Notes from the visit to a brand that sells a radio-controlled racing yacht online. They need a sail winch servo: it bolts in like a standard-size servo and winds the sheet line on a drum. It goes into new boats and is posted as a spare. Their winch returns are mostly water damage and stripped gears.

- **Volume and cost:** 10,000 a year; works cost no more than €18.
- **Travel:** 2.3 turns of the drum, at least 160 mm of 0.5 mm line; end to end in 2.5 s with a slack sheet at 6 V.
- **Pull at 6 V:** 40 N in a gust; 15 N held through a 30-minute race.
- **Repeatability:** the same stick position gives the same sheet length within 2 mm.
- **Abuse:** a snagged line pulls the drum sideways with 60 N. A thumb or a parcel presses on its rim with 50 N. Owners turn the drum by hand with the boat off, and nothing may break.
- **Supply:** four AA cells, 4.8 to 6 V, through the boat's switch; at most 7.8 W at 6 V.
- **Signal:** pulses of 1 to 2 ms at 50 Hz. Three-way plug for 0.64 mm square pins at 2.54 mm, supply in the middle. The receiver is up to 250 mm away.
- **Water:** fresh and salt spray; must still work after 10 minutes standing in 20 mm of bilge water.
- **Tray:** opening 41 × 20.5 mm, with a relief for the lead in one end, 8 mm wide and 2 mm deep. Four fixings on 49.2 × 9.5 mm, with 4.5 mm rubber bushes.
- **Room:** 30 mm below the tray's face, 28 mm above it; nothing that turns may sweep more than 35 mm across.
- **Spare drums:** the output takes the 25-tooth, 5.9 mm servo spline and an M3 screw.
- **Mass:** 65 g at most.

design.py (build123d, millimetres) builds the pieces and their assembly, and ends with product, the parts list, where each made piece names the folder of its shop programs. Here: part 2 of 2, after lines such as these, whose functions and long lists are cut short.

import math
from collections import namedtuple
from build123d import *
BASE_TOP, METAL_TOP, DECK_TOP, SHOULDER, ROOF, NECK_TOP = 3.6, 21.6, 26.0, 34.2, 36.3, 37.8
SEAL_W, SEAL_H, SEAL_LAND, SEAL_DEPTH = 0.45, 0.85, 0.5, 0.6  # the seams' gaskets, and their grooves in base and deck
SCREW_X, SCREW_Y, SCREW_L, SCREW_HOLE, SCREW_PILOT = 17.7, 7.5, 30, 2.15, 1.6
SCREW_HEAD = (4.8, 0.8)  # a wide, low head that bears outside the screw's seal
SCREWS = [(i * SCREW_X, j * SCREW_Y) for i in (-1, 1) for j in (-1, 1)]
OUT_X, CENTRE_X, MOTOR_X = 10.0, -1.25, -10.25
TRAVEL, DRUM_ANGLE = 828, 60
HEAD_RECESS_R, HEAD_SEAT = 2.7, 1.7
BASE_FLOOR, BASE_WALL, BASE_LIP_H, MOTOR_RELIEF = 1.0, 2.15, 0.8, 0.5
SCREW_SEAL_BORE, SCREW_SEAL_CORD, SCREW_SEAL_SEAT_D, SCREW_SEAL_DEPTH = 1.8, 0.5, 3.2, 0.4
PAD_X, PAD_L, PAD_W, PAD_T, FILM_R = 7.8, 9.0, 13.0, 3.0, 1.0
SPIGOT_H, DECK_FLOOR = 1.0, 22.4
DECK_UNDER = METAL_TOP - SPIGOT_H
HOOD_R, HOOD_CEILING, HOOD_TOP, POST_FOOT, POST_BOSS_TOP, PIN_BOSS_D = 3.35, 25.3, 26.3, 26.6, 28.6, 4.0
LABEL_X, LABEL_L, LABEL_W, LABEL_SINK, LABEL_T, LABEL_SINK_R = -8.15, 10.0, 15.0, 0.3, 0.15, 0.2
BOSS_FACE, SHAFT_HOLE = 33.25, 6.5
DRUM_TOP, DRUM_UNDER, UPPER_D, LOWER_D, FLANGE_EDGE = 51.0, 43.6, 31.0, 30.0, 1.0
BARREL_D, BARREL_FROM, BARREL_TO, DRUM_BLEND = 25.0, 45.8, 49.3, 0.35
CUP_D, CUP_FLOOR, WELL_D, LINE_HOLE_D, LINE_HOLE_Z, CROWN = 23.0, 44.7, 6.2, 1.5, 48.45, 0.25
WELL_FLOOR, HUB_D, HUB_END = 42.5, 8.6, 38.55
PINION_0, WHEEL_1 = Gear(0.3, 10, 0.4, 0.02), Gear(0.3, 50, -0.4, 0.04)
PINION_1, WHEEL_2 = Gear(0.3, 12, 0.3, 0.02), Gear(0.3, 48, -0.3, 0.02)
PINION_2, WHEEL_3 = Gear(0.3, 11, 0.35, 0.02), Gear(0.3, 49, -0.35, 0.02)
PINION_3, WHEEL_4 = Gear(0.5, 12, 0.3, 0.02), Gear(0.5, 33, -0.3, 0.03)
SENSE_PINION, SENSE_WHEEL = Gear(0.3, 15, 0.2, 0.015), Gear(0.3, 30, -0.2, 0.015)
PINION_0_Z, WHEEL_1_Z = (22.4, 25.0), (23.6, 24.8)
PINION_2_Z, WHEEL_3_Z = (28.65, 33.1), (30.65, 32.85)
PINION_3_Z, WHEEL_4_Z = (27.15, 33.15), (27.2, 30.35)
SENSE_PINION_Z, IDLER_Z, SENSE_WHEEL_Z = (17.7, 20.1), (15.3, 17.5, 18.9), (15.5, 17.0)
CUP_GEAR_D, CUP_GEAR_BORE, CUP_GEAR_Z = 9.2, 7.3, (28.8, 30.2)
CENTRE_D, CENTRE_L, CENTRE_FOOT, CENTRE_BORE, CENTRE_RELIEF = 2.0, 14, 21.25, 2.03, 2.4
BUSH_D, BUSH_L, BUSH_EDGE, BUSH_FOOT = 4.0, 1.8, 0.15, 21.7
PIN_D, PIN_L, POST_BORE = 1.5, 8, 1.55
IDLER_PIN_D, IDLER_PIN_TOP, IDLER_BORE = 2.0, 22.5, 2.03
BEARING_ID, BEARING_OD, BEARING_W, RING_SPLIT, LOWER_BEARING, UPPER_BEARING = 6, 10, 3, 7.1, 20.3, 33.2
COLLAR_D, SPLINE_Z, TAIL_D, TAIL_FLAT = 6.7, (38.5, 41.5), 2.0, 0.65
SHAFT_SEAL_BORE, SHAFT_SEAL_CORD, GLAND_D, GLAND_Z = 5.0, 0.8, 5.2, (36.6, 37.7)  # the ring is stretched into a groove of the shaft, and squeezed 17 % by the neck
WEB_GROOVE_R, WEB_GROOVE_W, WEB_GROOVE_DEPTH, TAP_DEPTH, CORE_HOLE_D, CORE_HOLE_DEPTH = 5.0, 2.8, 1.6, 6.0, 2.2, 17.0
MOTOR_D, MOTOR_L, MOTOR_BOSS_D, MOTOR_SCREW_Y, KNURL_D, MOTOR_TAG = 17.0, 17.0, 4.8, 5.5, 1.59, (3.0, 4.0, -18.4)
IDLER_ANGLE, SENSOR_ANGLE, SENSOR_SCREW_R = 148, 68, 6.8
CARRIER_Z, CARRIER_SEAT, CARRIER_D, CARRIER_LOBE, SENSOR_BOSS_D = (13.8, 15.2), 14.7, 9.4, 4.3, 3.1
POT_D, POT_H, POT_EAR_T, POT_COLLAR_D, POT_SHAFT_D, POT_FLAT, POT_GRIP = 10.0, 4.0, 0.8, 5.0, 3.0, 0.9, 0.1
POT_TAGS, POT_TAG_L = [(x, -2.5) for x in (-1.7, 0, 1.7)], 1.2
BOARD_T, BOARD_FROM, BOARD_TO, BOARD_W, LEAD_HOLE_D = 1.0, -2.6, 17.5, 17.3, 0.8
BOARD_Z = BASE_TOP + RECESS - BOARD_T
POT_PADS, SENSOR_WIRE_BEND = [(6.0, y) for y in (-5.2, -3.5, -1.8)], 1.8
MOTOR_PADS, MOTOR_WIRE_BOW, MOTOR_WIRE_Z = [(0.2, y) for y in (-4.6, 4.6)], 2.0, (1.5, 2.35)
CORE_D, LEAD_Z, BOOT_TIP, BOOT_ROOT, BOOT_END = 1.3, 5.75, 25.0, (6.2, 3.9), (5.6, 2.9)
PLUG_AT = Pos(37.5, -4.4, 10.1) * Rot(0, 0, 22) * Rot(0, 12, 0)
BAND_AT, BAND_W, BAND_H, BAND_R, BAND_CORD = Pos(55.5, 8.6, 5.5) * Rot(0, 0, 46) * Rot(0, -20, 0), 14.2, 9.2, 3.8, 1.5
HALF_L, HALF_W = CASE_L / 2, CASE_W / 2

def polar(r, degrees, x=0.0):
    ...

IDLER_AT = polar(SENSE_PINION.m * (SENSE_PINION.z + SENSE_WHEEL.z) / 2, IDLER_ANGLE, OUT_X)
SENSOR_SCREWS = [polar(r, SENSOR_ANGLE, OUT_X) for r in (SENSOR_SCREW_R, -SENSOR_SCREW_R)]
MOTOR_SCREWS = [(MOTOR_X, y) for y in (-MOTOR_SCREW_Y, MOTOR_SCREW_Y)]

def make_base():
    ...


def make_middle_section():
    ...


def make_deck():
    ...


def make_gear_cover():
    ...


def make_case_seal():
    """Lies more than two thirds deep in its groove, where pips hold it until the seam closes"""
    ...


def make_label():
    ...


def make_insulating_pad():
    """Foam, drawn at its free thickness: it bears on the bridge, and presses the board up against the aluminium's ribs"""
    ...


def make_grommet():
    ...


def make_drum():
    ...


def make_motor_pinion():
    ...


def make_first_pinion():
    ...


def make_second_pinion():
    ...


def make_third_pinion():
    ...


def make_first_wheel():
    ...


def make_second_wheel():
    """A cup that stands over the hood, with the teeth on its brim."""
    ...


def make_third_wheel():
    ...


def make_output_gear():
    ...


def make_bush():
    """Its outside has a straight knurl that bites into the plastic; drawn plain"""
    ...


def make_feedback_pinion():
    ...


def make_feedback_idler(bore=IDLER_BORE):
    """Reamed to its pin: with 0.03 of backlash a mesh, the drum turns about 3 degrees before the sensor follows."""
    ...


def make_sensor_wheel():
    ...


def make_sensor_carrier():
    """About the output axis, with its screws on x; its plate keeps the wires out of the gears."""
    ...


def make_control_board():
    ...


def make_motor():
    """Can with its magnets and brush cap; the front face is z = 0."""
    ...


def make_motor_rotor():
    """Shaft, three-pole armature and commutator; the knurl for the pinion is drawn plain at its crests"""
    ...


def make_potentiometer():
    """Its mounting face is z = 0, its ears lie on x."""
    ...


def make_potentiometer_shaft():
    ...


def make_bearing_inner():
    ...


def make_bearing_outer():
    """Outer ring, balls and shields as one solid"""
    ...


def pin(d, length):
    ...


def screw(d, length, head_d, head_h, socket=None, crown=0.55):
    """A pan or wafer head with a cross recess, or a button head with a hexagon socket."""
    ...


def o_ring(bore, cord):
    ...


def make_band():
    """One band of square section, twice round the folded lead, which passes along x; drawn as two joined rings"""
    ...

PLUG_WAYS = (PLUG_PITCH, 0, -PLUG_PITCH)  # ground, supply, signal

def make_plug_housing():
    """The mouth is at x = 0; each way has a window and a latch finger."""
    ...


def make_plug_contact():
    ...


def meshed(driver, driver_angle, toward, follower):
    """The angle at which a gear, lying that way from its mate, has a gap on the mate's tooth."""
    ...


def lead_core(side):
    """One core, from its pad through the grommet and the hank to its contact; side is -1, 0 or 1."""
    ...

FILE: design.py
def motor_wire(k):
    """Bowed across the base to the far pad, one over the other, so that the board can be lifted out without unsoldering."""
    (x, y, z), (pad_x, pad_y) = MOTOR_TAG, MOTOR_PADS[k]
    side, low = math.copysign(1, pad_y), MOTOR_WIRE_Z[k]
    return [((MOTOR_X + x + 0.15, -side * y, DECK_UNDER + z), (1, 0, 0)), ((pad_x - MOTOR_WIRE_BOW, -side * y, low), (1, 0, 0)),
            ((pad_x + MOTOR_WIRE_BOW, 0, low), (0, side, 0)), ((pad_x, pad_y, BOARD_Z - 0.3), (-0.8, side, 0.3))]


def sensor_wire(k):
    """Folded once beside the potentiometer: long enough for the board to be soldered outside the case."""
    tag = (Pos(OUT_X, 0, CARRIER_Z[0]) * Rot(0, 0, SENSOR_ANGLE) * Pos(*POT_TAGS[k], 0.3 - POT_H - POT_TAG_L)).position
    (x, y), r, pad_z = POT_PADS[k], SENSOR_WIRE_BEND, BOARD_Z + BOARD_T + 0.2
    high, low = tag.Z + r + 0.5, pad_z + 0.8
    return [(tag, (-1, 0, 0)), ((x, y, tag.Z), (-1, 0, 0)), ((x - r, y, high), (0, 0, 1)), ((x - 2 * r, y, high + r), (-1, 0, 0)),
            ((x - 3 * r, y, high), (0, 0, -1)), ((x - 3 * r, y, low + r), (0, 0, -1)), ((x - 2 * r, y, low), (1, 0, 0)), ((x, y, pad_z), (1, 0, -0.2))]


def cable(d, finish, way):
    return {"d": d, "finish": finish, "through": [["case", [round(v, 2) for v in at], [round(v, 3) for v in heading]] for at, heading in way]}


if __name__ == "__main__":
    third_angle = meshed(WHEEL_4, DRUM_ANGLE, 180, PINION_3)
    second_angle = meshed(WHEEL_3, third_angle, 180, PINION_2)
    first_angle = meshed(WHEEL_2, second_angle, 0, PINION_1)
    idler_angle = meshed(SENSE_PINION, DRUM_ANGLE, IDLER_ANGLE, SENSE_WHEEL)
    output = Pos(OUT_X, 0) * Rot(0, 0, DRUM_ANGLE)
    third = Pos(CENTRE_X, 0) * Rot(0, 0, third_angle)
    second = Pos(MOTOR_X, 0) * Rot(0, 0, second_angle)
    first = Pos(CENTRE_X, 0) * Rot(0, 0, first_angle)
    rotor = Pos(MOTOR_X, 0) * Rot(0, 0, meshed(WHEEL_1, first_angle, 180, PINION_0))
    wiper = Pos(OUT_X, 0) * Rot(0, 0, meshed(SENSE_PINION, idler_angle, IDLER_ANGLE + 180, SENSE_WHEEL))
    sensor = Pos(OUT_X, 0) * Rot(0, 0, SENSOR_ANGLE)
    flip = Rot(180, 0, 0)
    bush, inner, outer, case_seal, contact = make_bush(), make_bearing_inner(), make_bearing_outer(), make_case_seal(), make_plug_contact()
    case_screw, motor_screw, sensor_screw = screw(2, SCREW_L, *SCREW_HEAD, crown=0.85), screw(1.6, 4, 3.2, 1.3), screw(1.6, 6, 3.2, 1.3)
    screw_seal = o_ring(SCREW_SEAL_BORE, SCREW_SEAL_CORD)
    groove_middles = (BASE_TOP - SEAL_DEPTH / 2, METAL_TOP + SEAL_DEPTH / 2, DECK_TOP - SEAL_DEPTH / 2)

    assembly = Compound(children=[
        make_base(),  # Base-1
        make_middle_section(),  # Middle section-1
        make_deck(),  # Deck-1
        make_gear_cover(),  # Gear cover-1
        Pos(LABEL_X, 0, ROOF - LABEL_SINK) * make_label(),  # Label-1
        *[Pos(0, 0, z) * case_seal for z in groove_middles],  # Case seal
        *[Pos(x, y, HEAD_SEAT + SCREW_SEAL_DEPTH - SCREW_SEAL_CORD / 2) * screw_seal for x, y in SCREWS],  # Screw seal
        *[Pos(x, y, HEAD_SEAT) * flip * case_screw for x, y in SCREWS],  # Case screw
        Pos(MOTOR_X, 0, DECK_UNDER) * make_motor(),  # Motor-1
        rotor * Pos(0, 0, DECK_UNDER) * make_motor_rotor(),  # Motor rotor-1
        *[Pos(x, y, DECK_FLOOR) * motor_screw for x, y in MOTOR_SCREWS],  # Motor screw
        rotor * make_motor_pinion(),  # Motor pinion-1
        first * make_first_wheel(),  # First wheel-1
        first * make_first_pinion(),  # First pinion-1
        second * make_second_wheel(),  # Second wheel-1
        second * make_second_pinion(),  # Second pinion-1
        third * make_third_wheel(),  # Third wheel-1
        third * make_third_pinion(),  # Third pinion-1
        output * make_output_gear(),  # Output gear-1
        Pos(CENTRE_X, 0, CENTRE_FOOT) * pin(CENTRE_D, CENTRE_L),  # Centre shaft-1
        Pos(MOTOR_X, 0, POST_FOOT) * pin(PIN_D, PIN_L),  # Gear post-1
        *[Pos(CENTRE_X, 0, z) * bush for z in (BUSH_FOOT, BOSS_FACE)],  # Bush
        *[Pos(OUT_X, 0, z) * inner for z in (LOWER_BEARING, UPPER_BEARING)],  # Bearing inner
        *[Pos(OUT_X, 0, z) * outer for z in (LOWER_BEARING, UPPER_BEARING)],  # Bearing outer
        Pos(OUT_X, 0, sum(GLAND_Z) / 2) * o_ring(SHAFT_SEAL_BORE, SHAFT_SEAL_CORD),  # Shaft seal-1
        output * make_drum(),  # Drum-1
        Pos(OUT_X, 0, WELL_FLOOR) * screw(3, 6, 5.7, 1.65, socket=2, crown=0.85),  # Drum screw-1
        output * make_feedback_pinion(),  # Feedback pinion-1
        Pos(*IDLER_AT) * Rot(0, 0, idler_angle) * make_feedback_idler(),  # Feedback idler-1
        Pos(*IDLER_AT, IDLER_PIN_TOP - PIN_L) * pin(IDLER_PIN_D, PIN_L),  # Idler pin-1
        wiper * make_sensor_wheel(),  # Sensor wheel-1
        sensor * make_sensor_carrier(),  # Sensor carrier-1
        sensor * Pos(0, 0, CARRIER_Z[0]) * make_potentiometer(),  # Potentiometer-1
        wiper * Pos(0, 0, CARRIER_Z[0]) * make_potentiometer_shaft(),  # Potentiometer shaft-1
        *[Pos(x, y, CARRIER_Z[0] - POT_EAR_T) * flip * sensor_screw for x, y in SENSOR_SCREWS],  # Sensor screw
        Pos(0, 0, BOARD_Z) * make_control_board(),  # Control board-1
        Pos(PAD_X, 0, BASE_FLOOR) * make_insulating_pad(),  # Insulating pad-1
        Pos(HALF_L, 0, LEAD_Z) * make_grommet(),  # Grommet-1
        PLUG_AT * make_plug_housing(),  # Plug housing-1
        *[PLUG_AT * Pos(0, y, 0) * contact for y in PLUG_WAYS],  # Plug contact
        BAND_AT * make_band(),  # Band-1
    ])

    def made(name, material, finish, **more):
        return {name: {"folder": name.lower().replace(" ", "_"), "material": material, "finish": finish, **more}}

    def bought(name, material, finish, grams, **more):
        return {"bought": name, "material": material, "finish": finish, "grams": grams, **more}

    def thread(male, d, pitch, start, end):
        return {"male": male, "d": d, "pitch": pitch, "from": start, "to": end}

    def hinge(name, at, **more):
        return {"name": name, "type": "hinge", "on": "case", "moves": name, "at": at, "axis": [0, 0, 1], **more}

    def mesh(follows, drive, follower, driver, between):
        return {"follows": follows, "drive": drive, "ratio": -driver.z / follower.z, "between": between}

    def put(*copies, way=1, travel=30):
        return {"put": list(copies), "from": [0, 0, way], "travel": travel}

    def numbered(name, count):
        return [f"{name}-{k + 1}" for k in range(count)]

    GREY = "#8f9399 plastic"
    MOTOR = "brushed DC motor 17 mm, 6 V 1.4 A stall, 16500 rpm, 4.2 mNm, knurled shaft"
    POT = "potentiometer 10 mm, 5 kOhm linear, 330 degrees, no end stops, 0.05 W"
    BEARING = "ball bearing SMR106ZZ 6x10x3 stainless"
    PLUG = "JR servo plug, 3 crimp sockets at 2.54, 3 A"
    # Behind the bridge and the lead the motor stalls at 1.3 A and 3.85 mN m. 245:1 makes that 0.62 N m with 66 % left after the friction
    # of teeth, bores and seal, and 0.75 N m with fresh grease, for which the teeth are sized. 16500 rpm gives 400 degrees a second.
    STALL_NM, HARDEST_NM, SPEED = 0.62, 0.75, 400

    product = {
        "name": "RC sail winch servo",
        "yearly": 10000,
        "pieces": {
            **made("Base", "ABS", GREY),
            **made("Middle section", "aluminium 6063-T6", "#6f7fa3 anodised aluminium"),
            **made("Deck", "ABS", GREY),
            **made("Gear cover", "ABS", GREY),
            **made("Label", "PET", "white plastic"),
            **made("Drum", "acetal (POM)", "#fa3205 plastic"),
            **made("Grommet", "rubber NBR", "black rubber"),
            **made("Case seal", "silicone", "black rubber"),  # 40 Shore A, so that it doesn't bow the base
            **made("Motor pinion", "brass C360", "brass"),
            **made("First wheel", "acetal (POM)", "white plastic"),
            **made("First pinion", "brass C360", "brass"),
            **made("Second wheel", "brass C360", "brass"),
            **made("Second pinion", "stainless steel 420", "stainless steel"),
            **made("Third wheel", "alloy steel 42CrMo4", "blackened steel"),  # toughened bar, about 30 HRC
            **made("Third pinion", "stainless steel 420", "stainless steel"),
            # The output gear is moulded with its spline, which is finer than the shop's hobs
            **made("Output gear", "stainless steel 420", "stainless steel", threads=[thread(False, 3, 0.5, [0, 0, SPLINE_Z[1]], [0, 0, SPLINE_Z[1] - TAP_DEPTH])]),
            **made("Bush", "brass C360", "brass"),
            **made("Feedback pinion", "acetal (POM)", "white plastic"),
            **made("Feedback idler", "acetal (POM)", "white plastic"),  # acetal, which does not swell in the damp and take up the small backlash
            **made("Sensor wheel", "acetal (POM)", "white plastic"),
            **made("Sensor carrier", "ABS", "black plastic"),
            **made("Control board", "FR4", "green plastic"),
            **made("Insulating pad", "foam", "black rubber"),
            "Motor": bought(MOTOR, "steel", "zinc steel", 10.5, threads=[thread(False, 1.6, 0.35, [0, y, 0], [0, y, -2.9]) for _, y in MOTOR_SCREWS]),
            "Motor rotor": bought(MOTOR, "steel", "steel", 4.5),
            "Potentiometer": bought(POT, "PBT-GF30", "black plastic", 0.7),
            "Potentiometer shaft": bought(POT, "brass", "brass", 0.3),
            "Bearing inner": bought(BEARING, "stainless steel 420", "stainless steel", 0.2),
            "Bearing outer": bought(BEARING, "stainless steel 420", "stainless steel", 0.5),
            "Centre shaft": bought("dowel pin ISO 8734 2x14, hardened and ground", "bearing steel 100Cr6", "steel", 0.34),
            "Gear post": bought("dowel pin ISO 8734 1.5x8, hardened and ground", "bearing steel 100Cr6", "steel", 0.11),
            "Idler pin": bought("dowel pin ISO 8734 2x8, hardened and ground", "bearing steel 100Cr6", "steel", 0.19),
            "Case screw": bought("thread-forming wafer head screw 2x30, head 4.8, cross recess, blackened stainless", "stainless steel 304", "blackened steel", 0.8,
                                 threads=[thread(True, 2, -0.6, [0, 0, 8 - SCREW_L], [0, 0, -SCREW_L])]),
            "Sensor screw": bought("thread-forming pan head screw 1.6x6, cross recess", "steel", "zinc steel", 0.13, threads=[thread(True, 1.6, -0.5, [0, 0, 0], [0, 0, -6])]),
            "Motor screw": {"bought": "ISO7045 M1.6x4"},
            "Drum screw": {"bought": "ISO7380 M3x6", "finish": "stainless steel"},
            "Screw seal": {"bought": f"ORING {SCREW_SEAL_BORE}x{SCREW_SEAL_CORD}", "material": "rubber NBR"},
            "Shaft seal": {"bought": f"ORING {SHAFT_SEAL_BORE}x{SHAFT_SEAL_CORD}", "material": "rubber NBR"},
            "Plug housing": bought(PLUG, "PA6", "#1c2430 plastic", 0.2),
            "Plug contact": bought(PLUG, "brass", "gold", 0.06),
            "Band": bought("rubber band 18 x 1.5", "rubber NR", "#e2e0cc rubber", 0.15),
        },
        "bodies": {
            "case": [],
            "winch": ["Output gear-1", "Drum-1", "Drum screw-1", "Feedback pinion-1", "Bearing inner-1", "Bearing inner-2", "Shaft seal-1"],
            "third gear": ["Third wheel-1", "Third pinion-1"],
            "second gear": ["Second wheel-1", "Second pinion-1"],
            "first gear": ["First wheel-1", "First pinion-1"],
            "rotor": ["Motor rotor-1", "Motor pinion-1"],
            "idler": ["Feedback idler-1"],
            "wiper": ["Sensor wheel-1", "Potentiometer shaft-1"],
        },
        # Wheels take their torque by their pinions' teeth and the sensor gears by flats; each is also shut in along its axis.
        "joins": [
            ["Motor pinion-1", "Motor rotor-1", "press"],
            ["First wheel-1", "First pinion-1", "press"],
            ["Second wheel-1", "Second pinion-1", "press"],
            ["Third wheel-1", "Third pinion-1", "press"],
            ["Feedback pinion-1", "Output gear-1", "press"],
            ["Sensor wheel-1", "Potentiometer shaft-1", "press"],
            ["Bearing inner-1", "Output gear-1", "press"],
            ["Bearing inner-2", "Output gear-1", "press"],
            ["Bearing outer-1", "Deck-1", "press"],
            ["Bush-1", "Deck-1", "press"],
            ["Bush-2", "Gear cover-1", "press"],
            ["Gear post-1", "Deck-1", "press"],
            ["Idler pin-1", "Deck-1", "press"],
            ["Label-1", "Gear cover-1", "glue"],
            ["Insulating pad-1", "Base-1", "glue"],
        ],
        "joints": [
            hinge("winch", [OUT_X, 0, WHEEL_4_Z[0]], range=[-TRAVEL / 2, TRAVEL / 2]),  # the controller's limits; there is no stop
            hinge("third gear", [CENTRE_X, 0, WHEEL_3_Z[0]]),
            hinge("second gear", [MOTOR_X, 0, CUP_GEAR_Z[1]]),
            hinge("first gear", [CENTRE_X, 0, WHEEL_1_Z[1]]),
            hinge("rotor", [MOTOR_X, 0, DECK_UNDER]),
            hinge("idler", [*IDLER_AT, IDLER_Z[1]]),
            hinge("wiper", [OUT_X, 0, CARRIER_Z[0]]),
        ],
        "couples": [
            mesh("third gear", "winch", PINION_3, WHEEL_4, ["Third pinion-1", "Output gear-1"]),
            mesh("second gear", "third gear", PINION_2, WHEEL_3, ["Second pinion-1", "Third wheel-1"]),
            mesh("first gear", "second gear", PINION_1, WHEEL_2, ["First pinion-1", "Second wheel-1"]),
            mesh("rotor", "first gear", PINION_0, WHEEL_1, ["Motor pinion-1", "First wheel-1"]),
            mesh("idler", "winch", SENSE_WHEEL, SENSE_PINION, ["Feedback idler-1", "Feedback pinion-1"]),
            mesh("wiper", "idler", SENSE_WHEEL, SENSE_PINION, ["Sensor wheel-1", "Feedback idler-1"]),
        ],
        "drives": [{"joint": "winch", "by": ["Motor-1", "Motor rotor-1"], "rated": 0.21, "peak": STALL_NM, "speed": SPEED, "brake": False}],
        "tools": [{"on": "Drum-1", "at": [*polar(BARREL_D / 2, DRUM_ANGLE, OUT_X), LINE_HOLE_Z], "payload_kg": 1.7}],
        # Supply: 4.8 to 6 V, 1.3 A at stall, from the receiver's four AA cells through the boat's switch: red core, brown return, 3 A plug.
        # 3.3 V, 10 mA: from the board's regulator, for the controller and the potentiometer.
        # Command: pulses of 1 to 2 ms at 50 Hz on the orange core, to the controller's timer input.
        # Motor: H-bridge of four MOSFETs and two gate transistors with series resistors, which drives, brakes or coasts and has no state that shorts a leg, by two 0.8 mm wires.
        # Potentiometer: controller's ADC, by three 0.6 mm wires. Its track reaches 246 degrees of drum past each end of the travel;
        # beyond that a resistor pulls the open wiper to 0 V, and the controller does not drive until the drum is turned back.
        # The controller's program (position loop, end limits, that refusal, cut-out after 8 s of stall) is loaded at the UPDI pad; left out here
        # There is no holding brake, fan or stop button: the boat's switch cuts the supply, and without pulses the bridge shorts the motor.
        "cables": [
            *[cable(CORE_D, colour, lead_core(side)) for side, colour in ((-1, "#7a4a3c plastic"), (0, "#d8102c plastic"), (1, "#f5a00a plastic"))],
            *[cable(0.8, colour, motor_wire(k)) for k, colour in enumerate(("black plastic", "red plastic"))],
            *[cable(0.6, colour, sensor_wire(k)) for k, colour in enumerate(("black plastic", "white plastic", "red plastic"))],
        ],
        # Teeth, shafts and the shaft's seal are greased as they go in. The output shaft is pressed home, with an anvil under the inner ring,
        # before any gear that meshes with it. The grommet is threaded on the lead and all wires are soldered, with the board beside the case,
        # just before it goes in; these have no steps of their own
        "order": [
            put("Deck-1"),
            put("Bush-1", "Gear post-1"),
            put("Bearing outer-1", "Bearing inner-1"),
            put("Idler pin-1", way=-1),
            {"group": "motor", "steps": [put("Motor-1", "Motor rotor-1"), put("Motor pinion-1")]},
            put("@motor", way=-1),
            put(*numbered("Motor screw", 2)),
            {"group": "first gear", "steps": [put("First pinion-1"), put("First wheel-1", way=-1)]},
            {"put": ["@first gear"], "path": [[2.4, 0, 0], [0, 0, 20]]},
            put("Centre shaft-1"),
            {"group": "second gear", "steps": [put("Second wheel-1"), put("Second pinion-1")]},
            put("@second gear"),
            {"group": "output", "steps": [put("Output gear-1"), put("Feedback pinion-1", way=-1)]},
            put("@output"),
            {"group": "third gear", "steps": [put("Third pinion-1"), put("Third wheel-1")]},
            put("@third gear"),
            put("Bearing outer-2", "Bearing inner-2"),
            put("Shaft seal-1", "Case seal-3"),
            {"group": "cover", "steps": [put("Gear cover-1"), put("Bush-2", way=-1)]},
            put("@cover"),
            put("Feedback idler-1", way=-1),
            {"group": "sensor", "steps": [put("Potentiometer-1", "Potentiometer shaft-1"), put("Sensor carrier-1"), put("Sensor wheel-1")]},
            put("@sensor", way=-1),
            put(*numbered("Sensor screw", 2), way=-1),
            put("Case seal-2", way=-1),
            put("Middle section-1", way=-1),
            put("Control board-1", "Grommet-1", way=-1),
            {"group": "base", "steps": [put("Base-1"), put("Insulating pad-1", "Case seal-1")]},
            put("@base", way=-1),
            *[step for k in range(1, 5) for step in (  # each seal is stretched on to its screw, and stays there
                {"group": f"screw {k}", "steps": [put(f"Case screw-{k}"), put(f"Screw seal-{k}", travel=35)]}, put(f"@screw {k}", way=-1, travel=35))],
            put("Label-1"),
            put("Drum-1"),
            put("Drum screw-1"),
            put("Plug housing-1", *numbered("Plug contact", 3)),
            {"put": ["Band-1"], "in_place": "wound"},
        ],
        "show": [
            {"move": {"winch": TRAVEL / 2}, "seconds": 1.6},
            {"move": {"winch": -TRAVEL / 2}, "seconds": 3.2},
            {"move": {"winch": 0}, "seconds": 1.6},
        ],
        "stands": False,
        "mounted": ["Gear cover-1"],
        "part_of": "radio-controlled yacht",
        "spec": {
            "grams": 58,
            "volts": 6,
            "watts": 7.8,
            "loads": [{"on": "Drum-1", "newtons": 60, "way": [-1, 0, 0], "at": [OUT_X, -BARREL_D / 2, LINE_HOLE_Z]},
                      {"on": "Drum-1", "newtons": 60, "way": [0, -1, 0], "at": [OUT_X + BARREL_D / 2, 0, LINE_HOLE_Z]},
                      {"on": "Drum-1", "newtons": 50, "way": [0, 0, -1], "at": [OUT_X + BARREL_D / 2, 0, DRUM_TOP]},  # a thumb on the rim
                      {"joint": "winch", "newton_metres": HARDEST_NM}],
        },
    }
